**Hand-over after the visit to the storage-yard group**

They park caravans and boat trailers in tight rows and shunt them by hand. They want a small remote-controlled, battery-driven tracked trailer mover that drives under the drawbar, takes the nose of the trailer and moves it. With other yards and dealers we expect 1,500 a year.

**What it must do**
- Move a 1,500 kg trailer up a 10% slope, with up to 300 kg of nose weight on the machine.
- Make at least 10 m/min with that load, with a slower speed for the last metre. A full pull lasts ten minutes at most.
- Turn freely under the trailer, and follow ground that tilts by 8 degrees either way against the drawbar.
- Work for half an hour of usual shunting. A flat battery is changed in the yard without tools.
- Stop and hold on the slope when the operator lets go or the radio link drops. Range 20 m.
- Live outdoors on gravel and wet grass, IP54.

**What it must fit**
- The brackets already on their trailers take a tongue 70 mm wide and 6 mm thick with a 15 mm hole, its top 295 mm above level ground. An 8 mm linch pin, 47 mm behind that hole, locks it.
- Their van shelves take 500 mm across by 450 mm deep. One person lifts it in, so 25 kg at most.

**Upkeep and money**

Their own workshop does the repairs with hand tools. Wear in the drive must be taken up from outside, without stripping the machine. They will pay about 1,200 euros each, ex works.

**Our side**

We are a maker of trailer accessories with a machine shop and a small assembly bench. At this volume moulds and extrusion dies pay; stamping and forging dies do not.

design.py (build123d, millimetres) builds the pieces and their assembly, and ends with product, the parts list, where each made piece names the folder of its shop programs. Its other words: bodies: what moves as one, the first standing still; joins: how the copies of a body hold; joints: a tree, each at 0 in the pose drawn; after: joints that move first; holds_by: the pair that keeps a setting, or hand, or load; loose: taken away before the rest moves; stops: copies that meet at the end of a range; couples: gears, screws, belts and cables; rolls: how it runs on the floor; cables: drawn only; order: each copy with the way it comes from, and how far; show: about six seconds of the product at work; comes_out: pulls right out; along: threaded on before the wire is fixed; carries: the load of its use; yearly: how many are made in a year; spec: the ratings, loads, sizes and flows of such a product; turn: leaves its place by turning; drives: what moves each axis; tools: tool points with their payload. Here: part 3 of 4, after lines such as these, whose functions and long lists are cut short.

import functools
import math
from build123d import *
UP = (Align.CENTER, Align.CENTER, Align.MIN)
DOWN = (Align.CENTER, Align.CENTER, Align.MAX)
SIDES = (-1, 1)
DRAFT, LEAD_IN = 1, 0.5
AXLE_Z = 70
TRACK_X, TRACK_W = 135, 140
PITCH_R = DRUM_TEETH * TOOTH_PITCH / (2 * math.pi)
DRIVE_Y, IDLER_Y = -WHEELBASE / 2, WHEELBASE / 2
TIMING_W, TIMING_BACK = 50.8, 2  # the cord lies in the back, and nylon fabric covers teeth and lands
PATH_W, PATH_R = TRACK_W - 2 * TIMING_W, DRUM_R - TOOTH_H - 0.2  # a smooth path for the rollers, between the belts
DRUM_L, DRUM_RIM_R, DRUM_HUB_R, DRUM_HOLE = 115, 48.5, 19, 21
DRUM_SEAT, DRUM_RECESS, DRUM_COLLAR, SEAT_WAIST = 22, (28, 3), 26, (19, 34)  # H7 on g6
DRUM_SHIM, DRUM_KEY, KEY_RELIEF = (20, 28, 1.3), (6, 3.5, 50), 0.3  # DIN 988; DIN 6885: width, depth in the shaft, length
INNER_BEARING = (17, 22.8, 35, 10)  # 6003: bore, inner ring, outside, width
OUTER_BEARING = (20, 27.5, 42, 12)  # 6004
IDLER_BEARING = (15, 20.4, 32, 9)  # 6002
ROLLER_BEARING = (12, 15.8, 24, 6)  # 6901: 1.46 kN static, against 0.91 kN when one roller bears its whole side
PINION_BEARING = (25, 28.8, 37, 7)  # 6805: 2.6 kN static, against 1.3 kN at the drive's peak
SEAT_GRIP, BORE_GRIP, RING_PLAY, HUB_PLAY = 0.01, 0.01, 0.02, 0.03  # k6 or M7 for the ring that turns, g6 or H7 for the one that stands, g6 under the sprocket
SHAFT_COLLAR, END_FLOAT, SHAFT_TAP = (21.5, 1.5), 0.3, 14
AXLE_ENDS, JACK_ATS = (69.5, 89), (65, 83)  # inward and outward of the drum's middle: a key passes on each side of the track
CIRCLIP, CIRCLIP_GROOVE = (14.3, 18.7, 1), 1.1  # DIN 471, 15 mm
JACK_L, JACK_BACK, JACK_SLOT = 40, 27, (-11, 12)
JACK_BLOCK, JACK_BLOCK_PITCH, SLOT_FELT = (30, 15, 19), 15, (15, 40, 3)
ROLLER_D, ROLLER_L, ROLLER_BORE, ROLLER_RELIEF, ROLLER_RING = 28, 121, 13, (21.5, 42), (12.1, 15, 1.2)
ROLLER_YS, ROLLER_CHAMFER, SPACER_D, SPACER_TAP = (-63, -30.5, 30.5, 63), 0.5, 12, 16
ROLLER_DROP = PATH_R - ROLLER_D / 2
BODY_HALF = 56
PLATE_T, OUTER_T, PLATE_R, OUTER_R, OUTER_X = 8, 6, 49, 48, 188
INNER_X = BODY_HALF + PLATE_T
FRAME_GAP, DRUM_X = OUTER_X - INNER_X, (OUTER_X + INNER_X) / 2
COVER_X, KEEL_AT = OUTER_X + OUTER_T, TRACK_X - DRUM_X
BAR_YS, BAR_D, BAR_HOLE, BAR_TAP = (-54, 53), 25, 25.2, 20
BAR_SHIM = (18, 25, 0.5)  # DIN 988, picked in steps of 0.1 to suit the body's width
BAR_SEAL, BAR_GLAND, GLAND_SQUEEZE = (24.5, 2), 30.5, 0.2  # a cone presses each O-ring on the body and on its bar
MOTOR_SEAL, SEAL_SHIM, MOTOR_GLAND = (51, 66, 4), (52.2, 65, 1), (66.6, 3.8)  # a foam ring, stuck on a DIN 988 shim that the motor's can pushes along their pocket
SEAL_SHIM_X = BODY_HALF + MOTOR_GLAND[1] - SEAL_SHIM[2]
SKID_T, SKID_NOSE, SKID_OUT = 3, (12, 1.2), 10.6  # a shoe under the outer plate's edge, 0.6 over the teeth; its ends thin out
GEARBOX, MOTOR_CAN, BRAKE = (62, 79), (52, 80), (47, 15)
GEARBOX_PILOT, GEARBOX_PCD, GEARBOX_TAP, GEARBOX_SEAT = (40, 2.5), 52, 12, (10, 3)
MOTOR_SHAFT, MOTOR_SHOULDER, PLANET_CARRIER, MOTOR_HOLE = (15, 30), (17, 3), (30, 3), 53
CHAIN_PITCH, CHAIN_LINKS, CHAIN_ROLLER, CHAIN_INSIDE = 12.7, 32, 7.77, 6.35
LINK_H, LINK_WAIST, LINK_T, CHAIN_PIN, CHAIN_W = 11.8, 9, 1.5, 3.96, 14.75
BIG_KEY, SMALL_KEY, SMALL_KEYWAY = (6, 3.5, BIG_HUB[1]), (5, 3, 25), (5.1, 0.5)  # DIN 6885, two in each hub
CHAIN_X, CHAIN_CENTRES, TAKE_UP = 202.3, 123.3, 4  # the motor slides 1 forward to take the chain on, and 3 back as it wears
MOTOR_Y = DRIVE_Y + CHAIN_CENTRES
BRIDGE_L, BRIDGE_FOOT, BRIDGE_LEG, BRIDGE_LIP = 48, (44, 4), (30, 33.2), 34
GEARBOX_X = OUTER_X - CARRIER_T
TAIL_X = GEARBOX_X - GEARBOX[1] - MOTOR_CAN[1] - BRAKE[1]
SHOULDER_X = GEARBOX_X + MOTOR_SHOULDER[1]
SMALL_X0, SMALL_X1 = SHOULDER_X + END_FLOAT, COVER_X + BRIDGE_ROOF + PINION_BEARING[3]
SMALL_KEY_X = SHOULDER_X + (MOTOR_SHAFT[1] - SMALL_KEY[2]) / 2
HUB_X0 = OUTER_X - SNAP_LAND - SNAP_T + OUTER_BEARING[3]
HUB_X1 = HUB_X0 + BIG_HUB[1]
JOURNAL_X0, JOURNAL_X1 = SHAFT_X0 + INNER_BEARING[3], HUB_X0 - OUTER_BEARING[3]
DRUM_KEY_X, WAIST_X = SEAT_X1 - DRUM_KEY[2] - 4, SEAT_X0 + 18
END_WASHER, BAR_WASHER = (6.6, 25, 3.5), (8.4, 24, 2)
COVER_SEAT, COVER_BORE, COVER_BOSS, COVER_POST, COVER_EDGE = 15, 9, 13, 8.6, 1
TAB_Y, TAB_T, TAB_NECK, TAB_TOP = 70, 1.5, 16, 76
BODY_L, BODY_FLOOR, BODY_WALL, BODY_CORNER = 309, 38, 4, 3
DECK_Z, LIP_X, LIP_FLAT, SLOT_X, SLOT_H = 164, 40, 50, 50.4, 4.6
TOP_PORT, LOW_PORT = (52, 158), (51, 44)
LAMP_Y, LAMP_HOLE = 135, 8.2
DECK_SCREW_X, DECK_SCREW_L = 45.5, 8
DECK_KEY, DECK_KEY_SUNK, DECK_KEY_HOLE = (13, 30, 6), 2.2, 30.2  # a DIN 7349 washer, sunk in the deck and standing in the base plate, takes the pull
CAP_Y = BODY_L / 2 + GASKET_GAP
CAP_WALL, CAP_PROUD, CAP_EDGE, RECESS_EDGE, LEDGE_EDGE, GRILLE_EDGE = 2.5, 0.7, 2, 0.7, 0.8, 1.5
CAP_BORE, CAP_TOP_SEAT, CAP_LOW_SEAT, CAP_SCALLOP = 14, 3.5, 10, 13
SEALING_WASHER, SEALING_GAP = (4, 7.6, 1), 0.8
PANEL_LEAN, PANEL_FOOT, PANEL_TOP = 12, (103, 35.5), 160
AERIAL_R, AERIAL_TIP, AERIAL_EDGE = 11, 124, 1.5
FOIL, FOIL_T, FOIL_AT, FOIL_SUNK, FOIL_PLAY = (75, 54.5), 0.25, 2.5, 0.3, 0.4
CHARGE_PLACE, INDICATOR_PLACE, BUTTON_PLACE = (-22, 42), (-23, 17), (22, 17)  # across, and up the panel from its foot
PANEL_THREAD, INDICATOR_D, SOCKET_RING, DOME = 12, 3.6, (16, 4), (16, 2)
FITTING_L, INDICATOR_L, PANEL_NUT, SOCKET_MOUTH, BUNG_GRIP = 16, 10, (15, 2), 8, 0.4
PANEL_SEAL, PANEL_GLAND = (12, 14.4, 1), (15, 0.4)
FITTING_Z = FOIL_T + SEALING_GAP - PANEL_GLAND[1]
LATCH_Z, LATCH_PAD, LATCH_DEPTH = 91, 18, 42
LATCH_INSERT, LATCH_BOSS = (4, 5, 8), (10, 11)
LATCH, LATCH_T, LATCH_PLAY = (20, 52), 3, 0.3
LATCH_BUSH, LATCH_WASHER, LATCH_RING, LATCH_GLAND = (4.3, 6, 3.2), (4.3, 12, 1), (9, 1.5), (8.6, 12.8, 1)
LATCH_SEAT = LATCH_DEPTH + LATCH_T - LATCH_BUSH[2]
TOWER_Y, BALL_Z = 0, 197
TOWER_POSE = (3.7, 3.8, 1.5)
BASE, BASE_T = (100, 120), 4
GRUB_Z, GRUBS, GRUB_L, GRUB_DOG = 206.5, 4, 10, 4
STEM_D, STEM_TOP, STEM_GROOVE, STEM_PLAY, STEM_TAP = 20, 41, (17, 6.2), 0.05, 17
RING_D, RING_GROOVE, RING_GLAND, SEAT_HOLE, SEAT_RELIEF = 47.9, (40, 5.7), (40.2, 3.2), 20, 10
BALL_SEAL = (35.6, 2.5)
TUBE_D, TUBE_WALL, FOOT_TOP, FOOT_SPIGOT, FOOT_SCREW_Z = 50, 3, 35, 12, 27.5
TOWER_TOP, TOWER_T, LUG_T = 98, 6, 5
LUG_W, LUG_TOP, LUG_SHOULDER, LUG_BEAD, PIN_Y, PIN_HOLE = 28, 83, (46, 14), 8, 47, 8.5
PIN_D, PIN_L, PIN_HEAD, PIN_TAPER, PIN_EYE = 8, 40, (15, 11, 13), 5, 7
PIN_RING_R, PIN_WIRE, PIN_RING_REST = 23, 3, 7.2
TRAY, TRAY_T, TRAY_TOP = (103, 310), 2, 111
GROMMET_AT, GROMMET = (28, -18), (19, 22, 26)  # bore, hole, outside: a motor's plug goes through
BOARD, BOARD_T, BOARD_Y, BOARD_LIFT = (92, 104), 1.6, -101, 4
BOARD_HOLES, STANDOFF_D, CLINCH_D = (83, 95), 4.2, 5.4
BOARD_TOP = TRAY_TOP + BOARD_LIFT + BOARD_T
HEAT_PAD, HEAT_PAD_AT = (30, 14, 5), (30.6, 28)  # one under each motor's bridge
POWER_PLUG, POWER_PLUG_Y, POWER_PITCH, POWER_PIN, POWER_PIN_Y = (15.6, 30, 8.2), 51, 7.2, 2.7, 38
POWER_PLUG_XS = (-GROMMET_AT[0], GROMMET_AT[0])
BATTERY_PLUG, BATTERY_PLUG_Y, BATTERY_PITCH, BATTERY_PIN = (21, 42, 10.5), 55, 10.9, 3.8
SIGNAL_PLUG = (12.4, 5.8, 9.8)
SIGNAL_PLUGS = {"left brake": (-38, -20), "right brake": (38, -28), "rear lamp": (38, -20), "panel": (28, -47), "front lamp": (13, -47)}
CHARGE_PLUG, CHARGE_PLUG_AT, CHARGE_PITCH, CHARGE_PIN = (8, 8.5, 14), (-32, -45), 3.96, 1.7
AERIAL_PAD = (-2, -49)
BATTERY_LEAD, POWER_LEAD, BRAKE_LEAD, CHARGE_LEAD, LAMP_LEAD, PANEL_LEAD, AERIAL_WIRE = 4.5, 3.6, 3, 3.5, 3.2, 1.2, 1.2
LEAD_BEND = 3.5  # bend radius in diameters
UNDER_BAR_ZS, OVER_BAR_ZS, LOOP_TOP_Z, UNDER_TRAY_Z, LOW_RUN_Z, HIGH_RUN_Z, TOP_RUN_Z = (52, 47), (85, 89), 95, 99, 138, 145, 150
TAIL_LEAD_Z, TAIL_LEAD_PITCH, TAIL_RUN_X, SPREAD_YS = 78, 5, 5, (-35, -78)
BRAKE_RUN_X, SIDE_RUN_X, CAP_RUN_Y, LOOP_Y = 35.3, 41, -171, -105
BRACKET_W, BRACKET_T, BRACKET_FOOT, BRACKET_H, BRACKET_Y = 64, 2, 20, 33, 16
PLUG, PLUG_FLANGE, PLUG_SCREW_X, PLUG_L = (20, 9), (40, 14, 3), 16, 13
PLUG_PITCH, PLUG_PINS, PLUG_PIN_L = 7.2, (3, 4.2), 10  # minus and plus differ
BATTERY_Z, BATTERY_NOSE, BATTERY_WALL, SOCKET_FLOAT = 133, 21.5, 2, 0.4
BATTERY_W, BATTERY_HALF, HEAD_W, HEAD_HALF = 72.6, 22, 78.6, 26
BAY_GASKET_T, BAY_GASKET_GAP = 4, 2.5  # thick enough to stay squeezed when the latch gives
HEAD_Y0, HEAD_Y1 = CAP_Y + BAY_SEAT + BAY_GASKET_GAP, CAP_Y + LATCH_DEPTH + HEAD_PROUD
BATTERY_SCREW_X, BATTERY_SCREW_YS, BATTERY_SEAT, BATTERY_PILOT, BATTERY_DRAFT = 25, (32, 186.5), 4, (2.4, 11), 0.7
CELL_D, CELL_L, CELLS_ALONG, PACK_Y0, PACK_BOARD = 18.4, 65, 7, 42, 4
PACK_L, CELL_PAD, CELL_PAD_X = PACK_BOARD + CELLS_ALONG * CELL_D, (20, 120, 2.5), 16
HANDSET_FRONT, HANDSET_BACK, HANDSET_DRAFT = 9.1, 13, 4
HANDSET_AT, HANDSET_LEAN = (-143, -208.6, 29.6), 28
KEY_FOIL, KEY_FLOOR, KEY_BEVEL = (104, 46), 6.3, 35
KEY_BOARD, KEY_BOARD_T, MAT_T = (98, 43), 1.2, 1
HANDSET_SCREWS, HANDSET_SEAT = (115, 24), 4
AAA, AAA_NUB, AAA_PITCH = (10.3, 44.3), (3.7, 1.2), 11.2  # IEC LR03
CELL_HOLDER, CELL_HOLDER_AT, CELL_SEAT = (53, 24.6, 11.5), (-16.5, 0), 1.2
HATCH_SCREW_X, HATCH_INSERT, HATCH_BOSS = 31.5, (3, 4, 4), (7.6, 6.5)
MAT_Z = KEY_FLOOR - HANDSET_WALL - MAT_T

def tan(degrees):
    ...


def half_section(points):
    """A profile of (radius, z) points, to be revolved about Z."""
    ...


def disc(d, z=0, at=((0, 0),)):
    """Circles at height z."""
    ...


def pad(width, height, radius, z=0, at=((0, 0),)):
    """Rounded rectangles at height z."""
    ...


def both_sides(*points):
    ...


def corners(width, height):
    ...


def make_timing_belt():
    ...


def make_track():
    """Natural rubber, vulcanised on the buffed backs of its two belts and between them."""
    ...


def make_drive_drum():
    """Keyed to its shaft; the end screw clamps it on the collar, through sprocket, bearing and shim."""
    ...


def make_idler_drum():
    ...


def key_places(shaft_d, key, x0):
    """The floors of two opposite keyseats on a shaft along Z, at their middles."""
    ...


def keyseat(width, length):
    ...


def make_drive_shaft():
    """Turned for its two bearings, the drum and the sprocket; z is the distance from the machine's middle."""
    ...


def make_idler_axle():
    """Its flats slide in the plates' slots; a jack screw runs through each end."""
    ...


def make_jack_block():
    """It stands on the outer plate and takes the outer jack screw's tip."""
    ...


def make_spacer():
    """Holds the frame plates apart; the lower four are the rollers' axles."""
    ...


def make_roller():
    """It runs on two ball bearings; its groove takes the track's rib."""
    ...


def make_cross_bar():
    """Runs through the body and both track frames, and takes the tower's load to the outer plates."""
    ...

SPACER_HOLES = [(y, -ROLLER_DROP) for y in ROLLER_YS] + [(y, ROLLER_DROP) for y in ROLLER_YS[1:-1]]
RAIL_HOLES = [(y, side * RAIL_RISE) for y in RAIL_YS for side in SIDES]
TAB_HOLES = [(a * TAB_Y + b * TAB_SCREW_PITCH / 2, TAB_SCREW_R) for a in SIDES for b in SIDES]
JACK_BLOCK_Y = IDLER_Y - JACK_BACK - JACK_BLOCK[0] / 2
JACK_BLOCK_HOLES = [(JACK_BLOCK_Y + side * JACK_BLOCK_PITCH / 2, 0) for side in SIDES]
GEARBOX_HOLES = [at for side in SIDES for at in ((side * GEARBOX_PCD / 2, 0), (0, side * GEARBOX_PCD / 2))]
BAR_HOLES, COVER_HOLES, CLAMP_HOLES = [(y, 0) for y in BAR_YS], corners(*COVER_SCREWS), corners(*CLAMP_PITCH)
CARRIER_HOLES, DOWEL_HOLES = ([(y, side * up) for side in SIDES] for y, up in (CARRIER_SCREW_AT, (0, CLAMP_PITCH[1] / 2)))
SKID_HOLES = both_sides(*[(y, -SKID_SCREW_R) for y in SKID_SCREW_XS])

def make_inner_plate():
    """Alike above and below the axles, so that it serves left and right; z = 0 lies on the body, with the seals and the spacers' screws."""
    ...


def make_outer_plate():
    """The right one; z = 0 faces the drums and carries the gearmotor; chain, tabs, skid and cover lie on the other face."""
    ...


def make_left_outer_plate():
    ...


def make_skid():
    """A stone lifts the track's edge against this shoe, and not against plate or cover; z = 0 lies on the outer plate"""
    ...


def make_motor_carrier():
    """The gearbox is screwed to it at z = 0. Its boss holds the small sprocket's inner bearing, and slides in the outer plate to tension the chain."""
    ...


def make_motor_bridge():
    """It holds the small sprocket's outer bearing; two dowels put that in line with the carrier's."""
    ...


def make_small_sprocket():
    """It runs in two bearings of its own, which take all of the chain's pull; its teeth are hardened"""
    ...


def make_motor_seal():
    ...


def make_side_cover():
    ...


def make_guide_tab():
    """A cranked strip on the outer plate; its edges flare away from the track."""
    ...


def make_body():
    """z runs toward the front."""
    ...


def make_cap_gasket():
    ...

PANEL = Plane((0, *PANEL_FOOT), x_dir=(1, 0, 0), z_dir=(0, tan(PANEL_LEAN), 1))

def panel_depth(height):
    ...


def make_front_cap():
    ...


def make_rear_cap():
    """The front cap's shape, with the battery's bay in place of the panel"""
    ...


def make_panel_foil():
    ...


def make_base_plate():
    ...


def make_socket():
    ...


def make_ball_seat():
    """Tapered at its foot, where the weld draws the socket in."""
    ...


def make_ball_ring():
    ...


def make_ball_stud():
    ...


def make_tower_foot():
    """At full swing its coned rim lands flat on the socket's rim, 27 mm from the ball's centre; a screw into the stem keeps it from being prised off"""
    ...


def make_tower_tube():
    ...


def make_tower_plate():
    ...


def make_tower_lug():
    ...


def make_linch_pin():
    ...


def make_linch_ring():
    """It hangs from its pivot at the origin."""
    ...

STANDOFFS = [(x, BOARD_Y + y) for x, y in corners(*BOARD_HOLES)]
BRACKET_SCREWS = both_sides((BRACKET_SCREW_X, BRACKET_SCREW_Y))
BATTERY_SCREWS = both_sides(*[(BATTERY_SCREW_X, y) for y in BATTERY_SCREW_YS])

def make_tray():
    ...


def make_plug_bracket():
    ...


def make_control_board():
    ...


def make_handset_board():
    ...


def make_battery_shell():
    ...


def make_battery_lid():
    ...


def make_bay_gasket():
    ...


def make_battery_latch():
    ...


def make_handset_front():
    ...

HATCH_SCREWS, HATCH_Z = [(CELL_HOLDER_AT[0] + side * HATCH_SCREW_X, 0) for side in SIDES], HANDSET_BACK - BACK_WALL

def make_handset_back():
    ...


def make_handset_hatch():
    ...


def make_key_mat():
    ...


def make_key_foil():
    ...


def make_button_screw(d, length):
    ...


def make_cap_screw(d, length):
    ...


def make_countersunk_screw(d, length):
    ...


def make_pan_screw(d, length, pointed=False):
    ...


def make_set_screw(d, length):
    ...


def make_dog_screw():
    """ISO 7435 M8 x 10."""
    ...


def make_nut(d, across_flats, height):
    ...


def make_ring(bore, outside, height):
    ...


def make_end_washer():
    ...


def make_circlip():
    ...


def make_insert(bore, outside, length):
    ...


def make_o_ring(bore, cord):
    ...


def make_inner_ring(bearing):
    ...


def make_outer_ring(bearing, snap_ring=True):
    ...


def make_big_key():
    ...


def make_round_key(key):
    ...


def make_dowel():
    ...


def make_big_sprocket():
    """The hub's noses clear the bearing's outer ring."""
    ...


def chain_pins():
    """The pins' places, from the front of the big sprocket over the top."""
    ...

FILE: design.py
def make_chain():
    pins = chain_pins()
    links = [Location((a + b) / 2, math.degrees(math.atan2((b - a).Y, (b - a).X))) for a, b in zip(pins, pins[1:] + pins[:1])]
    with BuildPart() as chain:
        for first, z in ((0, CHAIN_INSIDE / 2), (1, CHAIN_INSIDE / 2 + LINK_T + 0.1)):
            with BuildSketch(Plane.XY.offset(z), Plane.XY.offset(-z - LINK_T)), Locations(*links[first::2]):
                Rectangle(CHAIN_PITCH, LINK_WAIST)
                with GridLocations(CHAIN_PITCH, 0, 2, 1):
                    Circle(LINK_H / 2)
            extrude(amount=LINK_T)
        with Locations(*pins):
            Cylinder(CHAIN_ROLLER / 2, CHAIN_INSIDE)
            Cylinder(CHAIN_PIN / 2, CHAIN_W)
    return chain.part


def make_gearmotor():
    """Three planetary stages, the motor and its spring-applied brake, behind the face at z = 0."""
    (box_d, box_l), (can_d, can_l), (brake_d, brake_l), (pilot_d, pilot_l) = GEARBOX, MOTOR_CAN, BRAKE, GEARBOX_PILOT
    box, can, brake, tail, bore = box_d / 2, can_d / 2, brake_d / 2, -box_l - can_l, MOTOR_SHOULDER[0] / 2 + 0.1
    room, roof, floor = PLANET_CARRIER[0] / 2 + END_FLOAT, PLANET_CARRIER[1] - GEARBOX_TAP + END_FLOAT, -GEARBOX_TAP - END_FLOAT
    with BuildPart() as motor:
        revolve(half_section([(0, floor), (room, floor), (room, roof), (bore, roof), (bore, pilot_l), (pilot_d / 2 - 0.5, pilot_l), (pilot_d / 2 - 0.03, pilot_l - 0.5), (pilot_d / 2 - 0.03, 0), (box, 0), (box, 2 - box_l), (box - 2, -box_l),
                              (can, -box_l), (can, tail + 1.5), (can - 1.5, tail), (brake, tail), (brake, tail - brake_l + 1), (brake - 1, tail - brake_l), (0, tail - brake_l)]))
        for stage in range(1, 4):
            z = -box_l * stage / 4
            revolve(half_section([(box, z - 0.4), (box - 0.4, z), (box, z + 0.4)]), mode=Mode.SUBTRACT)
        extrude(disc(5, 0, GEARBOX_HOLES), -GEARBOX_TAP, mode=Mode.SUBTRACT)
    return motor.part


def make_gearmotor_shaft():
    """It is one piece with the last stage's planet carrier, which keeps it in the gearbox."""
    (d, reach), (width, _, length) = MOTOR_SHAFT, SMALL_KEY
    with BuildPart() as shaft:
        extrude(disc(MOTOR_SHOULDER[0], SHOULDER_X), -GEARBOX_TAP - MOTOR_SHOULDER[1])
        extrude(disc(PLANET_CARRIER[0], GEARBOX_X - GEARBOX_TAP), PLANET_CARRIER[1])
        extrude(disc(d - RING_PLAY, SHOULDER_X), reach)
        chamfer(shaft.edges().sort_by(Axis.Z)[-1], LEAD_IN)
        for place in key_places(d, SMALL_KEY, SMALL_KEY_X):
            extrude(place * keyseat(width, length), width, mode=Mode.SUBTRACT)
    return shaft.part


def make_charge_socket():
    d, high = SOCKET_RING
    with BuildPart() as socket:
        Cylinder(d / 2, high, align=UP)
        with PolarLocations(d / 2, 24):
            Cylinder(0.35, high, align=UP, mode=Mode.SUBTRACT)
        extrude(disc(PANEL_GLAND[0]), PANEL_GLAND[1], mode=Mode.SUBTRACT)
        extrude(disc(PANEL_THREAD, -FITTING_L), FITTING_L + PANEL_GLAND[1])
        extrude(disc(SOCKET_MOUTH, high), -FITTING_L / 2, mode=Mode.SUBTRACT)
    return socket.part


def make_socket_cap():
    """A rubber bung with its pull tab and its strap."""
    r = SOCKET_RING[0] / 2 - 1
    with BuildPart() as cap:
        Cylinder(r, 3, align=UP)
        fillet(cap.edges().sort_by(Axis.Z)[-1], 1.8)
        extrude(pad(5, 3 * r, 1, 0.4, [(0, 0)]), 1.6)
        extrude(pad(4.4, 1.6, 0.5, 1, [(0, 0.8 - 1.5 * r)]), -SOCKET_RING[1] - 0.5)
        Cylinder((SOCKET_MOUTH + BUNG_GRIP) / 2, 3, align=DOWN)
    return cap.part


def make_power_button():
    (d, high), (gland, deep) = DOME, PANEL_GLAND
    with BuildPart() as button:
        with BuildSketch(Plane.XZ):
            with BuildLine():
                Polyline((d / 4, high), (d / 4 - 0.4, high - 0.3), (0, high - 0.3), (0, -FITTING_L), (PANEL_THREAD / 2, -FITTING_L), (PANEL_THREAD / 2, deep), (gland / 2, deep), (gland / 2, 0), (d / 2, 0), (d / 2, 0.3))
                RadiusArc((d / 4, high), (d / 2, 0.3), d)
            make_face()
        revolve()
    return button.part


def make_lamp(d, rim, length):
    with BuildPart() as lamp:
        Cylinder(d / 2 + rim, rim, align=UP)
        chamfer(lamp.edges().sort_by(Axis.Z)[-1], rim / 2)
        Cylinder(d / 2, length, align=DOWN)
    return lamp.part


def make_block(size, radius=0.5):
    with BuildPart() as block:
        extrude(pad(*size[:2], radius), size[2])
    return block.part


def make_grommet():
    bore, hole, outside = (d / 2 for d in GROMMET)
    with BuildPart() as grommet:
        revolve(half_section([(bore, -1.5), (outside - 1, -1.5), (outside, 0), (hole, 0), (hole, TRAY_T), (outside, TRAY_T), (outside - 1, TRAY_T + 1.5), (bore, TRAY_T + 1.5)]))
    return grommet.part


def make_clinch_nut():
    with BuildPart() as nut:
        Cylinder(7.9 / 2, 2, align=UP)
        Cylinder(CLINCH_D / 2, 0.9, align=DOWN)
        Hole(4 / 2)
    return nut.part

def make_bay_plug():
    """z points at the battery."""
    width, high, thick = PLUG_FLANGE
    with BuildPart() as plug:
        extrude(pad(width, high, 2), thick)
        extrude(pad(*PLUG, 1), -PLUG_L)
        for pole, d in zip(SIDES, PLUG_PINS):
            extrude(disc(d, thick, [(pole * PLUG_PITCH / 2, 0)]), PLUG_PIN_L)
        chamfer(plug.edges().group_by(Axis.Z)[-1], 1.2)
        extrude(disc(3, 0, both_sides((PLUG_SCREW_X, 0))), thick, mode=Mode.SUBTRACT)
    return plug.part


def make_battery_socket():
    """Its two collars take the case's wall between them."""
    with BuildPart() as socket:
        extrude(pad(*PLUG, 1, -1.5), PLUG_L + 1.5)
        for z in (-1.5, BATTERY_WALL + 0.2):
            extrude(pad(PLUG[0] + 3, PLUG[1] + 3, 1, z), 1.4)
        for pole, d in zip(SIDES, PLUG_PINS):
            extrude(disc(d + 0.05, -1.5, [(pole * PLUG_PITCH / 2, 0)]), PLUG_PIN_L + 1, mode=Mode.SUBTRACT)
    return socket.part


def make_cell_pack():
    """Fourteen 18650 cells between their welded strips, with the protection board at the front."""
    with BuildPart() as pack:
        with BuildSketch(Plane.YZ), Locations((PACK_BOARD + CELLS_ALONG * CELL_D / 2, 0)), GridLocations(CELL_D, CELL_D + 0.1, CELLS_ALONG, 2):
            Circle(CELL_D / 2 - 0.05)
        extrude(amount=CELL_L / 2, both=True)
        with Locations(*[(side * (CELL_L / 2 + 0.3), PACK_L / 2 - CELL_D / 8) for side in SIDES]):
            Box(0.6, PACK_L - CELL_D / 4, 1.5 * CELL_D)
        Box(CELL_L + 1.2, PACK_BOARD - 1, 1.8 * CELL_D, align=(Align.CENTER, Align.MIN, Align.CENTER))
    return pack.part


def make_cell_holder():
    length, width, height = CELL_HOLDER
    with BuildPart() as holder:
        extrude(pad(length, width, 1), height)
        extrude(pad(length - 3, width - 2, 0.5, CELL_SEAT), height, mode=Mode.SUBTRACT)
        extrude(pad(3.4, 5, 0.5, CELL_SEAT, corners(AAA[1] + 3.32, AAA_PITCH)), 0.8 * AAA[0])  # spring contacts
    return holder.part


def make_handset_cell():
    (d, length), (nub_d, nub_l) = AAA, AAA_NUB
    with BuildPart() as cell:
        Cylinder(d / 2, length - nub_l, align=UP)
        chamfer(cell.edges().filter_by(GeomType.CIRCLE), 0.45)
        Cylinder(nub_d / 2, length, align=UP)
    return cell.part


# ---------------------------------------------------------------- places


def across(side, x, y=0, up=0):
    """A place in the left (-1) or right (+1) track unit, with Z pointing outward and X to the rear."""
    return Plane((side * x, y, AXLE_Z + up), x_dir=(0, 1, 0), z_dir=(side, 0, 0)).location


def upright(side, x, y=0):
    """The same with Y upward on both sides."""
    return Plane((side * x, y, AXLE_Z), x_dir=(0, side, 0), z_dir=(side, 0, 0)).location


def end_of_body(end, y=CAP_Y):
    """The front (-1) or rear (+1) end, with Z pointing outward and Y upward from the floor."""
    return Plane((0, end * y, 0), x_dir=(-end, 0, 0), z_dir=(0, end, 0)).location


FLIP = Rot(180, 0, 0)
AT_PANEL = end_of_body(-1) * PANEL.location
AT_BALL = Pos(0, TOWER_Y, BALL_Z)
AT_TOWER = AT_BALL * Rot(*TOWER_POSE)
AT_PIN = AT_TOWER * Pos(0, PIN_Y, TOWER_TOP)
AT_HANDSET = Location(HANDSET_AT, (90 - HANDSET_LEAN, 0, 0))
AT_CELL_HOLDER = AT_HANDSET * Pos(*CELL_HOLDER_AT, MAT_Z - KEY_BOARD_T) * FLIP
AT_BOARD = Pos(0, BOARD_Y, BOARD_TOP)
AT_LATCH = end_of_body(1) * Pos(0, LATCH_Z, LATCH_DEPTH)
AT_BAY = Plane((0, BRACKET_Y, BATTERY_Z), x_dir=(1, 0, 0), z_dir=(0, 1, 0)).location
AT_SHELL, AT_LID = Pos(Z=BATTERY_Z) * Rot(Y=180), Pos(Z=BATTERY_Z)


def drive_line(side, x=0):
    return across(side, x, DRIVE_Y) * Rot(Z=180)


def jack(side, end):
    """On the idler's axis at its inner (-1) or outer (+1) jack screw, with Z pointing to the rear."""
    return across(side, DRUM_X + end * JACK_ATS[end > 0], IDLER_Y) * Rot(Y=90)


def at_both_ends(side, length, width, y, up=0):
    """Places for two like rings of a width, whose outer faces lie a length apart about the drums' middle."""
    return [across(side, DRUM_X + (end * (length - width) - width) / 2, y, up) for end in SIDES]


def gland_depth(seal):
    return seal[1] / 2 * (1 - GLAND_SQUEEZE)


def holes(x, at, flip=False):
    """Places at the holes of a frame plate, left side first."""
    return [across(side, x, y, up) * Rot(X=180 * flip) for side in SIDES for y, up in at]


if __name__ == "__main__":
    track, cover, tab, chain, gasket = make_track(), make_side_cover(), make_guide_tab(), make_chain(), make_cap_gasket()
    inner_plate, bar, spacer, roller, belt = make_inner_plate(), make_cross_bar(), make_spacer(), make_roller(), make_timing_belt()
    drive_drum, idler_drum, shaft, axle, motor, motor_shaft = make_drive_drum(), make_idler_drum(), make_drive_shaft(), make_idler_axle(), make_gearmotor(), make_gearmotor_shaft()
    big_sprocket, small_sprocket, carrier, bridge, skid = make_big_sprocket(), make_small_sprocket(), make_motor_carrier(), make_motor_bridge(), make_skid()
    cones = {b: make_inner_ring(b) for b in (INNER_BEARING, OUTER_BEARING, IDLER_BEARING, ROLLER_BEARING, PINION_BEARING)}
    cups = {b: make_outer_ring(b, b in (INNER_BEARING, OUTER_BEARING)) for b in cones}
    button = {size: make_button_screw(*size) for size in ((4, 6), (4, 8), (4, 10), (4, 16), (4, 20), (5, 12), (5, 16), (8, 20))}
    spacer_screw, jack_screw, dog_screw = make_countersunk_screw(6, 20), make_set_screw(5, JACK_L), make_dog_screw()
    cover_screw, board_screw, case_screw, handset_screw = make_cap_screw(4, 20), make_pan_screw(3, 6), make_pan_screw(2.9, 13, True), make_pan_screw(2.2, 9.5, True)
    idler_seats = [at for side in SIDES for at in at_both_ends(side, DRUM_L, IDLER_BEARING[3], IDLER_Y)]
    pinion_seats = [across(side, x, MOTOR_Y) for side in SIDES for x in (SMALL_X0, SMALL_X1 - PINION_BEARING[3])]
    roller_seats, roller_ends = ([at for side in SIDES for y in ROLLER_YS for at in at_both_ends(side, length, width, y, -ROLLER_DROP)]
                                 for length, width in ((ROLLER_L, ROLLER_BEARING[3]), (FRAME_GAP, ROLLER_RING[2])))
    assembly = Compound(children=[
        end_of_body(-1, 0) * make_body(),  # Body-1
        end_of_body(-1) * make_front_cap(),  # Front cap-1
        end_of_body(1) * make_rear_cap(),  # Rear cap-1
        *[end_of_body(end, BODY_L / 2) * gasket for end in SIDES],  # Cap gasket
        *[end_of_body(end) * Pos(*at, seat) * make_ring(*SEALING_WASHER) for end in SIDES for port, seat in ((TOP_PORT, CAP_TOP_SEAT), (LOW_PORT, CAP_LOW_SEAT)) for at in both_sides(port)],  # Sealing washer
        *[end_of_body(end) * Pos(*at, CAP_TOP_SEAT + SEALING_GAP) * button[4, 16] for end in SIDES for at in both_sides(TOP_PORT)],  # Upper cap screw
        *[end_of_body(end) * Pos(*at, CAP_LOW_SEAT + SEALING_GAP) * button[4, 20] for end in SIDES for at in both_sides(LOW_PORT)],  # Lower cap screw
        AT_PANEL * make_panel_foil(),  # Panel foil-1
        AT_PANEL * Pos(*CHARGE_PLACE, FITTING_Z) * make_charge_socket(),  # Charge socket-1
        AT_PANEL * Pos(*CHARGE_PLACE, FITTING_Z + SOCKET_RING[1]) * Rot(Z=12) * make_socket_cap(),  # Socket cap-1
        AT_PANEL * Pos(*BUTTON_PLACE, FITTING_Z) * make_power_button(),  # Power button-1
        AT_PANEL * Pos(*INDICATOR_PLACE, FOIL_T) * make_lamp(INDICATOR_D, 0.6, INDICATOR_L),  # Indicator-1
        *[AT_PANEL * Pos(*at, FOIL_T) * make_ring(*PANEL_SEAL) for at in (CHARGE_PLACE, BUTTON_PLACE)],  # Panel seal
        *[AT_PANEL * Pos(*at, -CAP_WALL - PANEL_NUT[1]) * make_nut(PANEL_THREAD, *PANEL_NUT) for at in (CHARGE_PLACE, BUTTON_PLACE)],  # Panel nut
        *[Pos(0, end * LAMP_Y, BODY_FLOOR) * FLIP * make_lamp(LAMP_HOLE - 0.2, 1.5, FITTING_L) for end in SIDES],  # Direction lamp
        *[across(1, 0, y) * bar for y in BAR_YS],  # Cross bar
        *[at * make_o_ring(*BAR_SEAL) for at in holes(BODY_HALF + gland_depth(BAR_SEAL), BAR_HOLES)],  # Bar seal
        *[at * make_ring(*BAR_SHIM) for at in holes(OUTER_X - BAR_SHIM[2], BAR_HOLES)],  # Bar shim
        *[at * make_ring(*BAR_WASHER) for at in holes(COVER_X, BAR_HOLES)],  # Bar washer
        *[at * button[8, 20] for at in holes(COVER_X + BAR_WASHER[2], BAR_HOLES)],  # Bar screw
        *[across(side, BODY_HALF) * inner_plate for side in SIDES],  # Inner plate
        across(1, OUTER_X) * make_outer_plate(),  # Outer plate-1
        across(-1, OUTER_X) * make_left_outer_plate(),  # Left outer plate-1
        *[at * button[5, 16] for at in holes(INNER_X, RAIL_HOLES)],  # Rail screw
        *[at * spacer for at in holes(DRUM_X, SPACER_HOLES)],  # Spacer
        *[at * spacer_screw for at in holes(BODY_HALF, SPACER_HOLES, True)],  # Inner spacer screw
        *[at * spacer_screw for at in holes(COVER_X, SPACER_HOLES)],  # Outer spacer screw
        *[across(side, DRUM_X, y, -ROLLER_DROP) * roller for side in SIDES for y in ROLLER_YS],  # Roller
        *[at * cups[ROLLER_BEARING] for at in roller_seats],  # Roller bearing outer ring
        *[at * cones[ROLLER_BEARING] for at in roller_seats],  # Roller bearing inner ring
        *[at * make_ring(*ROLLER_RING) for at in roller_ends],  # Distance ring
        *[drive_line(side) * shaft for side in SIDES],  # Drive shaft
        *[drive_line(side, DRUM_X) * drive_drum for side in SIDES],  # Drive drum
        *[drive_line(side) * key_places(DRUM_SEAT, DRUM_KEY, DRUM_KEY_X)[1] * make_round_key(DRUM_KEY) for side in SIDES],  # Drum key
        *[drive_line(side, JOURNAL_X1 - DRUM_SHIM[2]) * make_ring(*DRUM_SHIM) for side in SIDES],  # Drum shim
        *[drive_line(side, JOURNAL_X0) * FLIP * cups[INNER_BEARING] for side in SIDES],  # Inner bearing outer ring
        *[drive_line(side, JOURNAL_X0) * FLIP * cones[INNER_BEARING] for side in SIDES],  # Inner bearing inner ring
        *[drive_line(side, JOURNAL_X1) * cups[OUTER_BEARING] for side in SIDES],  # Outer bearing outer ring
        *[drive_line(side, JOURNAL_X1) * cones[OUTER_BEARING] for side in SIDES],  # Outer bearing inner ring
        *[across(side, DRUM_X, IDLER_Y) * idler_drum for side in SIDES],  # Idler drum
        *[across(side, DRUM_X, IDLER_Y) * axle for side in SIDES],  # Idler axle
        *[at * cups[IDLER_BEARING] for at in idler_seats],  # Idler bearing outer ring
        *[at * cones[IDLER_BEARING] for at in idler_seats],  # Idler bearing inner ring
        *[at * make_circlip() for side in SIDES for at in at_both_ends(side, DRUM_L + 2 * (END_FLOAT + CIRCLIP[2]), CIRCLIP[2], IDLER_Y)],  # Circlip
        *[across(side, OUTER_X - SLOT_FELT[2], IDLER_Y) * make_ring(*SLOT_FELT) for side in SIDES],  # Slot felt
        *[jack(side, -1) * Pos(Z=JACK_L - JACK_BACK) * jack_screw for side in SIDES],  # Inner jack screw
        *[jack(side, 1) * Pos(Z=JACK_L - JACK_BACK) * jack_screw for side in SIDES],  # Outer jack screw
        *[across(side, COVER_X, JACK_BLOCK_Y) * make_jack_block() for side in SIDES],  # Jack block
        *[at * spacer_screw for at in holes(OUTER_X, JACK_BLOCK_HOLES, True)],  # Jack block screw
        *[across(side, GEARBOX_X, MOTOR_Y) * motor for side in SIDES],  # Gearmotor
        *[across(side, 0, MOTOR_Y) * motor_shaft for side in SIDES],  # Gearmotor shaft
        *[across(side, GEARBOX_X, MOTOR_Y) * carrier for side in SIDES],  # Motor carrier
        *[Pos(Y=MOTOR_Y) * at * button[5, 12] for at in holes(OUTER_X - GEARBOX_SEAT[1], GEARBOX_HOLES)],  # Gearbox screw
        *[Pos(Y=MOTOR_Y) * at * button[5, 12] for at in holes(COVER_X, CARRIER_HOLES)],  # Carrier screw
        *[Pos(Y=MOTOR_Y) * at * make_dowel() for at in holes(GEARBOX_X, DOWEL_HOLES)],  # Dowel
        *[Plane((side * COVER_X, MOTOR_Y, AXLE_Z), x_dir=(0, 0, 1), z_dir=(0, side, 0)).location * bridge for side in SIDES],  # Motor bridge
        *[at * cups[PINION_BEARING] for at in pinion_seats],  # Pinion bearing outer ring
        *[at * cones[PINION_BEARING] for at in pinion_seats],  # Pinion bearing inner ring
        *[Pos(Y=MOTOR_Y) * at * make_cap_screw(6, 16) for at in holes(COVER_X + BRIDGE_FOOT[1], CLAMP_HOLES)],  # Clamp screw
        *[across(side, SEAL_SHIM_X - MOTOR_SEAL[2], MOTOR_Y) * make_motor_seal() for side in SIDES],  # Motor seal
        *[across(side, SEAL_SHIM_X, MOTOR_Y) * make_ring(*SEAL_SHIM) for side in SIDES],  # Seal shim
        *[drive_line(side) * big_sprocket for side in SIDES],  # Big sprocket
        *[across(side, 0, MOTOR_Y) * small_sprocket for side in SIDES],  # Small sprocket
        *[drive_line(side) * at * make_big_key() for side in SIDES for at in key_places(OUTER_BEARING[0], BIG_KEY, HUB_X0)],  # Big key
        *[across(side, 0, MOTOR_Y) * at * make_round_key(SMALL_KEY) for side in SIDES for at in key_places(MOTOR_SHAFT[0], SMALL_KEY, SMALL_KEY_X)],  # Small key
        *[across(side, HUB_X1 + END_WASHER[2], DRIVE_Y) * make_end_washer() for side in SIDES],  # End washer
        *[across(side, HUB_X1 + END_WASHER[2], DRIVE_Y) * make_countersunk_screw(6, 16) for side in SIDES],  # End screw
        *[across(side, CHAIN_X, DRIVE_Y) * chain for side in SIDES],  # Chain
        *[across(1, side * TRACK_X) * track for side in SIDES],  # Track
        *[across(1, side * (TRACK_X + edge * (PATH_W + TIMING_W) / 2)) * belt for side in SIDES for edge in SIDES],  # Timing belt
        *[upright(side, COVER_X) * skid for side in SIDES],  # Skid
        *[upright(side, COVER_X + SKID_T) * Pos(*at) * button[4, 8] for side in SIDES for at in SKID_HOLES],  # Skid screw
        *[upright(side, COVER_X, end * TAB_Y) * tab for side in SIDES for end in SIDES],  # Guide tab
        *[at * button[4, 8] for at in holes(COVER_X + TAB_T, TAB_HOLES)],  # Tab screw
        *[upright(side, COVER_X) * cover for side in SIDES],  # Side cover
        *[at * cover_screw for at in holes(COVER_X + COVER_SEAT, COVER_HOLES)],  # Cover screw
        Pos(0, TOWER_Y, DECK_Z) * make_base_plate(),  # Base plate-1
        Pos(0, TOWER_Y, DECK_Z - DECK_KEY_SUNK) * make_ring(*DECK_KEY),  # Deck key-1
        *[Pos(side * DECK_SCREW_X, TOWER_Y, DECK_Z + BASE_T + DECK_SCREW_L) * button[4, DECK_SCREW_L] for side in SIDES],  # Deck screw
        AT_BALL * make_socket(),  # Socket-1
        AT_BALL * make_ball_seat(),  # Ball seat-1
        AT_BALL * make_ball_ring(),  # Ball ring-1
        AT_BALL * make_o_ring(*BALL_SEAL),  # Ball seal-1
        *[AT_BALL * Rot(Z=360 * k / GRUBS) * Pos(RING_GROOVE[0] / 2 + GRUB_L, 0, GRUB_Z - BALL_Z) * Rot(0, 90, 70) * dog_screw for k in range(GRUBS)],  # Socket screw
        AT_TOWER * make_ball_stud(),  # Ball stud-1
        AT_TOWER * make_tower_foot(),  # Tower foot-1
        AT_TOWER * Pos(STEM_GROOVE[0] / 2 + 16, 0, FOOT_SCREW_Z) * Rot(Y=90) * make_set_screw(6, 16),  # Foot screw-1
        AT_TOWER * Pos(Z=FOOT_TOP + FOOT_SPIGOT) * make_cap_screw(8, 20),  # Stem screw-1
        AT_TOWER * make_tower_tube(),  # Tower tube-1
        AT_TOWER * Pos(Z=TOWER_TOP - TOWER_T) * make_tower_plate(),  # Tower plate-1
        AT_TOWER * Pos(Z=LUG_TOP - LUG_T) * make_tower_lug(),  # Tower lug-1
        AT_PIN * make_linch_pin(),  # Linch pin-1
        AT_PIN * Pos(Z=PIN_EYE) * Rot(X=PIN_RING_REST) * make_linch_ring(),  # Linch ring-1
        Pos(Z=TRAY_TOP - TRAY_T) * make_tray(),  # Tray-1
        *[Pos(*at, TRAY_TOP - TRAY_T) * make_grommet() for at in both_sides(GROMMET_AT)],  # Grommet
        *[Pos(*at, TRAY_TOP - TRAY_T) * make_ring(3, STANDOFF_D, TRAY_T + BOARD_LIFT) for at in STANDOFFS],  # Standoff
        *[Pos(*at, TRAY_TOP - TRAY_T) * FLIP * make_clinch_nut() for at in BRACKET_SCREWS],  # Clinch nut
        *[Pos(x, BOARD_Y + y, TRAY_TOP) * make_block(HEAT_PAD) for x, y in both_sides(HEAT_PAD_AT)],  # Heat pad
        AT_BOARD * Pos(Z=-BOARD_T) * make_control_board(),  # Control board-1
        *[Pos(*at, BOARD_TOP) * board_screw for at in STANDOFFS],  # Board screw
        *[AT_BOARD * Pos(x, POWER_PLUG_Y) * make_block(POWER_PLUG) for x in POWER_PLUG_XS],  # Power plug
        AT_BOARD * Pos(Y=BATTERY_PLUG_Y) * make_block(BATTERY_PLUG),  # Battery plug-1
        *[AT_BOARD * Pos(*at) * make_block(SIGNAL_PLUG) for at in SIGNAL_PLUGS.values()],  # Signal plug
        AT_BOARD * Pos(*CHARGE_PLUG_AT) * make_block(CHARGE_PLUG),  # Charge plug-1
        Pos(Z=TRAY_TOP) * make_plug_bracket(),  # Plug bracket-1
        *[Pos(*at, TRAY_TOP + BRACKET_T) * button[4, 6] for at in BRACKET_SCREWS],  # Bracket screw
        AT_BAY * make_bay_plug(),  # Bay plug-1
        *[AT_BAY * Pos(side * PLUG_SCREW_X, 0, -BRACKET_T) * FLIP * make_pan_screw(3, 5) for side in SIDES],  # Bay plug screw
        AT_SHELL * make_battery_shell(),  # Battery shell-1
        AT_LID * make_battery_lid(),  # Battery lid-1
        *[at * Pos(side * CELL_PAD_X, PACK_Y0 + PACK_L / 2, BATTERY_HALF - BATTERY_WALL - CELL_PAD[2]) * make_block(CELL_PAD) for at in (AT_SHELL, AT_LID) for side in SIDES],  # Cell pad
        Pos(0, PACK_Y0, BATTERY_Z) * make_cell_pack(),  # Cell pack-1
        AT_BAY * Pos(Z=BATTERY_NOSE - BRACKET_Y) * make_battery_socket(),  # Battery socket-1
        *[AT_SHELL * Pos(*at, BATTERY_SEAT) * case_screw for at in BATTERY_SCREWS],  # Battery screw
        end_of_body(1, HEAD_Y0 - BAY_GASKET_T) * Pos(0, BATTERY_Z) * make_bay_gasket(),  # Bay gasket-1
        AT_LATCH * make_battery_latch(),  # Battery latch-1
        AT_LATCH * Pos(Z=LATCH_SEAT - LATCH_DEPTH) * make_ring(*LATCH_BUSH),  # Latch bush-1
        AT_LATCH * Pos(Z=-gland_depth(LATCH_RING)) * make_o_ring(*LATCH_RING),  # Friction ring-1
        AT_LATCH * Pos(Z=LATCH_T) * make_ring(*LATCH_WASHER),  # Latch washer-1
        AT_LATCH * Pos(Z=LATCH_T + LATCH_WASHER[2]) * button[4, 10],  # Latch screw-1
        AT_LATCH * Pos(Z=LATCH_SEAT - LATCH_DEPTH) * make_insert(*LATCH_INSERT),  # Latch insert-1
        AT_HANDSET * make_handset_front(),  # Handset front-1
        AT_HANDSET * FLIP * make_handset_back(),  # Handset back-1
        AT_HANDSET * Pos(Z=MAT_Z) * make_key_mat(),  # Key mat-1
        AT_HANDSET * Pos(Z=KEY_FLOOR) * make_key_foil(),  # Key foil-1
        AT_HANDSET * Pos(Z=MAT_Z - KEY_BOARD_T) * make_handset_board(),  # Handset board-1
        AT_CELL_HOLDER * make_cell_holder(),  # Cell holder-1
        *[AT_CELL_HOLDER * Pos(-side * AAA[1] / 2, side * AAA_PITCH / 2, CELL_SEAT + AAA[0] / 2) * Rot(Y=90 * side) * make_handset_cell() for side in SIDES],  # Handset cell
        AT_HANDSET * FLIP * Pos(*CELL_HOLDER_AT, HATCH_Z) * make_handset_hatch(),  # Handset hatch-1
        *[AT_HANDSET * FLIP * Pos(*at, HATCH_Z) * make_insert(*HATCH_INSERT) for at in HATCH_SCREWS],  # Hatch insert
        *[AT_HANDSET * FLIP * Pos(*at, HANDSET_BACK) * make_countersunk_screw(3, 6) for at in HATCH_SCREWS],  # Hatch screw
        *[AT_HANDSET * FLIP * Pos(*at, HANDSET_SEAT) * handset_screw for at in corners(*HANDSET_SCREWS)],  # Handset screw
    ])


# ---------------------------------------------------------------- product

HAND, OUTER_PLATE = {-1: "left", 1: "right"}, {-1: "Left outer plate-1", 1: "Outer plate-1"}


def of(name, side, count=1):
    """The copies of a piece on one side, or at one end."""
    return [f"{name}-{k + 1 + count * (side > 0)}" for k in range(count)]


def one(name, side):
    return of(name, side)[0]


def every(name, count):
    return [f"{name}-{k + 1}" for k in range(count)]


def point(place, *at):
    return [round(v, 2) for v in (place * Pos(*at)).position]


def way(place, *along):
    return [round(v, 5) for v in (place * Pos(*along)).position - place.position]


def put(copies, source=None, travel=30, **more):
    return {"put": [copies] if isinstance(copies, str) else copies, **({"from": list(source), "travel": travel} if source else {}), **more}


def group(name, *steps):
    return {"group": name, "steps": list(steps)}


def thread(male, d, pitch, start, end):
    return {"male": male, "d": d, "pitch": pitch, "from": list(start), "to": list(end)}


def made(name, material, finish, **more):
    return {name: {"folder": name.lower().replace(" ", "_"), "material": material, "finish": finish, **more}}


def bought(name, what, finish=None, **more):
    return {name: {"bought": what, **({"finish": finish} if finish else {}), **more}}


def cable(d, finish, *corners_, body="frame"):
    """A lead from corner to corner, with a round bend at each."""
    points = [Vector(*p) for p in corners_]
    legs = [(b - a).normalized() for a, b in zip(points, points[1:])]
    stations = [(points[0], legs[0])]
    for corner, before, after in zip(points[1:], legs, legs[1:]):
        reach = LEAD_BEND * d * tan(before.get_angle(after) / 2)
        stations += [(corner - before * reach, before), (corner + after * reach, after)]
    stations.append((points[-1], legs[-1]))
    return {"d": d, "finish": finish, "through": [[body, [round(v, 2) for v in at], [round(v, 4) for v in heading]] for at, heading in stations]}


def down_into(plug_at, from_z, plug=SIGNAL_PLUG, across_plug=0):
    """The last two corners of a lead that drops into an upright plug on the control board."""
    x, y = plug_at[0] + across_plug, BOARD_Y + plug_at[1]
    return (x, y, from_z), (x, y, BOARD_TOP + plug[2])


def behind_panel(place, length, straight, seat=FITTING_Z):
    """The first two corners of a lead that leaves a fitting on the panel."""
    return [point(AT_PANEL, *place, seat - length - more) for more in (0, straight)]

def from_tail(side, y, z):
    """The first two corners of a lead that leaves the end face of a motor's tail, so that it passes the body's hole ahead of the motor."""
    return (side * TAIL_X, MOTOR_Y + y, z), (-side * TAIL_RUN_X, MOTOR_Y + y, z)


def power_leads():
    """Each motor's leads cross to the far side and lie in a loop under the tray, which can be drawn out by 150 mm to reach their plugs."""
    (lead_x, lead_y), plug_y, plug_z = GROMMET_AT, BOARD_Y + POWER_PLUG_Y + POWER_PLUG[1] / 2, BOARD_TOP + POWER_PLUG[2] / 2
    bay_y, main_y, main_z, leads = BRACKET_Y - PLUG_L, BOARD_Y + BATTERY_PLUG_Y + BATTERY_PLUG[1] / 2, BOARD_TOP + BATTERY_PLUG[2] / 2, []
    for pole, colour, low in zip(SIDES, ("black rubber", "red rubber"), UNDER_BAR_ZS):
        x, bay_x, main_x, run = pole * POWER_PITCH / 2, pole * PLUG_PITCH / 2, pole * BATTERY_PITCH / 2, (bay_y - main_y) / 4
        leads.append(cable(BATTERY_LEAD, colour, (bay_x, PACK_Y0, BATTERY_Z), (bay_x, BATTERY_NOSE + PLUG_L, BATTERY_Z), body="battery"))
        leads.append(cable(BATTERY_LEAD, colour, (bay_x, bay_y, BATTERY_Z), (bay_x, bay_y - run, BATTERY_Z), (main_x, main_y + run, main_z), (main_x, main_y, main_z)))
        for side in SIDES:
            lane, (start, (run_x, y, z)) = x - side * lead_x, from_tail(side, (side + pole / 2) * TAIL_LEAD_PITCH, TAIL_LEAD_Z)
            leads.append(cable(POWER_LEAD, colour, start, (run_x, y, z), (run_x, y, low), (run_x, SPREAD_YS[0], low), (lane, SPREAD_YS[1], low),
                               (lane, LOOP_Y, low), (lane, LOOP_Y, LOOP_TOP_Z), (lane, lead_y, LOOP_TOP_Z), (lane, lead_y, plug_z), (lane, plug_y, plug_z)))
    return leads


def round_the_tray(name, x, z):
    """From under the tray, up in front of its edge, and back to a plug that a finger reaches."""
    return (x, CAP_RUN_Y, z), (x, CAP_RUN_Y, LOW_RUN_Z), *down_into(SIGNAL_PLUGS[name], LOW_RUN_Z, across_plug=x - SIGNAL_PLUGS[name][0])


def to_panel_plug(pole):
    """A loop over the board, so that the front cap can be held away while it is plugged."""
    *last, end = down_into(SIGNAL_PLUGS["panel"], LOW_RUN_Z, across_plug=(pole - 1.5) * SIGNAL_PLUG[0] / 5)
    return (end[0], LOOP_Y, TOP_RUN_Z), (end[0], LOOP_Y, LOW_RUN_Z), *last, end


def signal_leads():
    lamp_z, charge = BODY_FLOOR + FITTING_L, behind_panel(CHARGE_PLACE, FITTING_L, 4)
    button, indicator = ([behind_panel((x + side * 0.7 * PANEL_LEAD, up), length, 9, seat) for side in SIDES]
                         for (x, up), length, seat in ((BUTTON_PLACE, FITTING_L, FITTING_Z), (INDICATOR_PLACE, INDICATOR_L, FOIL_T)))
    aerial_x, aerial_y, bulge_y = AERIAL_PAD[0], BOARD_Y + AERIAL_PAD[1], AERIAL_R / 2 - CAP_Y - panel_depth(AERIAL_TIP)
    return [
        *[cable(BRAKE_LEAD, "grey rubber", *from_tail(side, 0, z), (-side * TAIL_RUN_X, SPREAD_YS[0], z), (side * BRAKE_RUN_X, SPREAD_YS[1], z), (side * BRAKE_RUN_X, LOOP_Y, z), *round_the_tray(f"{HAND[side]} brake", x, z))
          for side, x, z in zip(SIDES, (-SIDE_RUN_X, BRAKE_RUN_X + 1), OVER_BAR_ZS)],
        cable(LAMP_LEAD, "grey rubber", (0, LAMP_Y, lamp_z), (0, LAMP_Y, UNDER_TRAY_Z), (0, LOOP_Y, UNDER_TRAY_Z), (SIDE_RUN_X, LOOP_Y - SIDE_RUN_X, UNDER_TRAY_Z), *round_the_tray("rear lamp", SIDE_RUN_X, UNDER_TRAY_Z)),
        cable(LAMP_LEAD, "grey rubber", (0, -LAMP_Y, lamp_z), (0, -LAMP_Y, UNDER_TRAY_Z), *round_the_tray("front lamp", SIGNAL_PLUGS["front lamp"][0], UNDER_TRAY_Z)),
        cable(CHARGE_LEAD, "black rubber", *charge, (0, LOOP_Y, HIGH_RUN_Z), (CHARGE_PLUG_AT[0], LOOP_Y, HIGH_RUN_Z), *down_into(CHARGE_PLUG_AT, HIGH_RUN_Z, CHARGE_PLUG)),
        *[cable(PANEL_LEAD, "blue rubber", *wire, (*wire[1][:2], TOP_RUN_Z), *to_panel_plug(k + 2)) for k, wire in enumerate(button)],
        *[cable(PANEL_LEAD, "green rubber", *wire, (*wire[1][:2], AERIAL_TIP + 4), (2 * k * PANEL_LEAD, CAP_RUN_Y + 4, TOP_RUN_Z), *to_panel_plug(k)) for k, wire in enumerate(indicator)],
        cable(AERIAL_WIRE, "white rubber", (aerial_x, aerial_y, BOARD_TOP), (aerial_x, aerial_y, AERIAL_TIP), (0, bulge_y, AERIAL_TIP), (0, bulge_y, PANEL_TOP - 2 * CAP_WALL - 1))]  # a quarter-wave aerial: its end is free


def bearing(name, side, count=1):
    """The outer and inner ring of each bearing of that name on one side."""
    return [list(rings) for rings in zip(of(f"{name} bearing outer ring", side, count), of(f"{name} bearing inner ring", side, count))]


def rollers(side):
    """Each roller's name, its copy, and the rings of its inner and its outer bearing."""
    rings = bearing("Roller", side, 2 * len(ROLLER_YS))
    return [(f"{HAND[side]} roller {k + 1}", copy, rings[2 * k:2 * k + 2]) for k, copy in enumerate(of("Roller", side, len(ROLLER_YS)))]


def track_unit_steps(side):
    out, inward, hand, spacers = (side, 0, 0), (-side, 0, 0), HAND[side], len(SPACER_HOLES)
    idler_rings, pinion_rings, distance_rings = bearing("Idler", side, 2), bearing("Pinion", side, 2), of("Distance ring", side, 2 * len(ROLLER_YS))
    return [
        group(f"{hand} inner frame", put(one("Inner plate", side)), put(of("Spacer", side, spacers), out), put(of("Inner spacer screw", side, spacers), inward), put(one("Seal shim", side), inward),
              put(of("Bar seal", side, 2) + of("Motor seal", side), inward)),
        put(f"@{hand} inner frame", out, 160), put(of("Rail screw", side, 4), out),
        *[group(name, put(copy), put(inner, inward), put(outer, out)) for name, copy, (inner, outer) in rollers(side)],
        put(distance_rings[::2], out, 140), *[put(f"@{name}", out, 140) for name, _, _ in rollers(side)], put(distance_rings[1::2], out),
        group(f"{hand} drive drum", put(one("Drive shaft", side)), put(*bearing("Inner", side), inward), put(one("Drum key", side), (0, -1, 0)),
              put(one("Drive drum", side), out, 150), put(one("Drum shim", side), out, 40), put(*bearing("Outer", side), out, 40)),
        group(f"{hand} idler", put(one("Idler drum", side)), put(idler_rings[0], inward), put(one("Idler axle", side), out, 140), put(idler_rings[1], out, 50),
              put(of("Circlip", side, 2)[0], inward), put(of("Circlip", side, 2)[1], out, 40), put(one("Slot felt", side), out, 40)),
        # The track is moulded on its belts. Slack, it is spread round its drums, with its rib in their lanes, and the three go on together.
        group(f"{hand} track", put(of("Timing belt", side, 2)), put(one("Track", side), in_place="poured")),
        group(f"{hand} running gear", put(f"@{hand} drive drum"), put(f"@{hand} idler", (0, 1, 0)), put(f"@{hand} track", in_place="opened")), put(f"@{hand} running gear", out, 170),
        # The gearmotor is screwed to the outer plate on the bench, and goes in with it, leads first.
        group(f"{hand} carrier", put(one("Motor carrier", side)), put(of("Dowel", side, 2), out)),
        group(f"{hand} gearmotor", put([one("Gearmotor", side), one("Gearmotor shaft", side)]), *[put(key, (0, end, 0)) for key, end in zip(of("Small key", side, 2), SIDES)],
              put(f"@{hand} carrier", out, 50), put(of("Gearbox screw", side, 4), out)),
        group(f"{hand} outer frame", put(OUTER_PLATE[side]), put(one("Jack block", side), out), put(of("Jack block screw", side, 2), inward),
              put(f"@{hand} gearmotor", inward, 50), put(of("Carrier screw", side, 2), out)),
        put(of("Bar shim", side, 2), out), put(f"@{hand} outer frame", out, 210), put(of("Outer spacer screw", side, spacers) + of("Bar washer", side, 2), out), put(of("Bar screw", side, 2), out),
        put([one("Inner jack screw", side), one("Outer jack screw", side)], (0, 1, 0), 90), put(of("Big key", side, 2), out),
        # The chain is riveted round its sprockets on the bench.
        group(f"{hand} pinion", put(one("Small sprocket", side)), put(pinion_rings[0], inward), put(pinion_rings[1], out)),
        group(f"{hand} chain", put(one("Big sprocket", side)), put(f"@{hand} pinion", (0, 1, 0)), put(one("Chain", side), in_place="opened")), put(f"@{hand} chain", out, 40),
        put(one("End washer", side), out), put(one("End screw", side), out), put(one("Motor bridge", side), out), put(of("Clamp screw", side, 4), out),
        put(of("Guide tab", side, 2) + of("Skid", side), out), put(of("Tab screw", side, 4) + of("Skid screw", side, 4), out), put(one("Side cover", side), out, 40), put(of("Cover screw", side, 4), out)]


def track_unit_bodies(side):
    hand = HAND[side]
    return {f"{hand} drive": [one(name, side) for name in ("Drive shaft", "Drive drum", "Drum key", "Drum shim", "Inner bearing inner ring", "Outer bearing inner ring", "Big sprocket", "End washer", "End screw")] + of("Big key", side, 2),
            f"{hand} motor": [one(name, side) for name in ("Gearmotor shaft", "Small sprocket")] + of("Pinion bearing inner ring", side, 2) + of("Small key", side, 2),
            f"{hand} idler": of("Idler drum", side) + of("Idler bearing outer ring", side, 2),
            **{name: [copy, *(outer for outer, _ in rings)] for name, copy, rings in rollers(side)}}


def track_unit_joints(side):
    axes = {"drive": (DRIVE_Y, 0), "motor": (MOTOR_Y, 0), "idler": (IDLER_Y, 0), **{f"roller {k + 1}": (y, ROLLER_DROP) for k, y in enumerate(ROLLER_YS)}}
    return [{"name": f"{HAND[side]} {name}", "type": "hinge", "on": "frame", "moves": f"{HAND[side]} {name}", "at": [side * DRUM_X, y, AXLE_Z - drop], "axis": [1, 0, 0]} for name, (y, drop) in axes.items()]


def track_unit_joins(side):
    return [*[[one("Track", side), belt, "overmould"] for belt in of("Timing belt", side, 2)], *[[dowel, one("Motor carrier", side), "press"] for dowel in of("Dowel", side, 2)],
            *[[ring, one("Small sprocket", side), "press"] for ring in of("Pinion bearing inner ring", side, 2)],
            [one("Inner bearing inner ring", side), one("Drive shaft", side), "press"], [one("Outer bearing inner ring", side), one("Drive shaft", side), "press"],
            *[[ring, one("Idler drum", side), "press"] for ring in of("Idler bearing outer ring", side, 2)],
            *[[outer, copy, "press"] for _, copy, rings in rollers(side) for outer, _ in rings],
            *[[clip, one("Idler axle", side), "snap"] for clip in of("Circlip", side, 2)],
            [one("Motor seal", side), one("Seal shim", side), "glue"]]  # the foam is self-adhesive, with acrylic glue


def driven(left, right):
    """The drums' angles after each track has run so far forward, with those of the rollers that the tracks turn."""
    wheels = {"drive": PITCH_R, **{f"roller {k + 1}": ROLLER_D / 2 for k in range(len(ROLLER_YS))}}
    return {f"{hand} {wheel}": round(math.degrees(run / r)) for hand, run in zip(HAND.values(), (left, right)) for wheel, r in wheels.items()}


UPWARD, DOWNWARD, FORWARD, REARWARD = (0, 0, 1), (0, 0, -1), (0, -1, 0), (0, 1, 0)
TOWER_UP, PANEL_OUT, PANEL_IN, KEYS_OUT, KEYS_IN = way(AT_TOWER, 0, 0, 1), way(AT_PANEL, 0, 0, 1), way(AT_PANEL, 0, 0, -1), way(AT_HANDSET, 0, 0, 1), way(AT_HANDSET, 0, 0, -1)
TO_UPRIGHT = dict(zip(("tilt", "lean"), TOWER_POSE))
PLUGS = every("Power plug", 2) + every("Signal plug", len(SIGNAL_PLUGS)) + ["Battery plug-1", "Charge plug-1"]
GEARMOTOR = "sealed neodymium DC motor 24 V 250 W 6600 rpm, S2 10 min, with thermal cut-out, planetary gearbox 62 mm 130:1, 60 N m, 800 N on its shaft, and spring-applied brake 24 V 8 W 0.6 N m"
CASE = ["Battery shell-1", "Battery lid-1"]
PULL, NOSE_WEIGHT = 1760, 2940
HITCH_LOAD = Vector(0, PULL, -NOSE_WEIGHT)
SHOW_RUN, HALF_TURN = 300, math.pi * TRACK_X
BLACK, ANODISED, SILVER = "#1c1c1e plastic", "#2b2b2d anodised", "#c9cacc paint"

product = {
    "name": "Robot Trolley RT1500 RS G5 tracked trailer mover",
    "yearly": 1500,
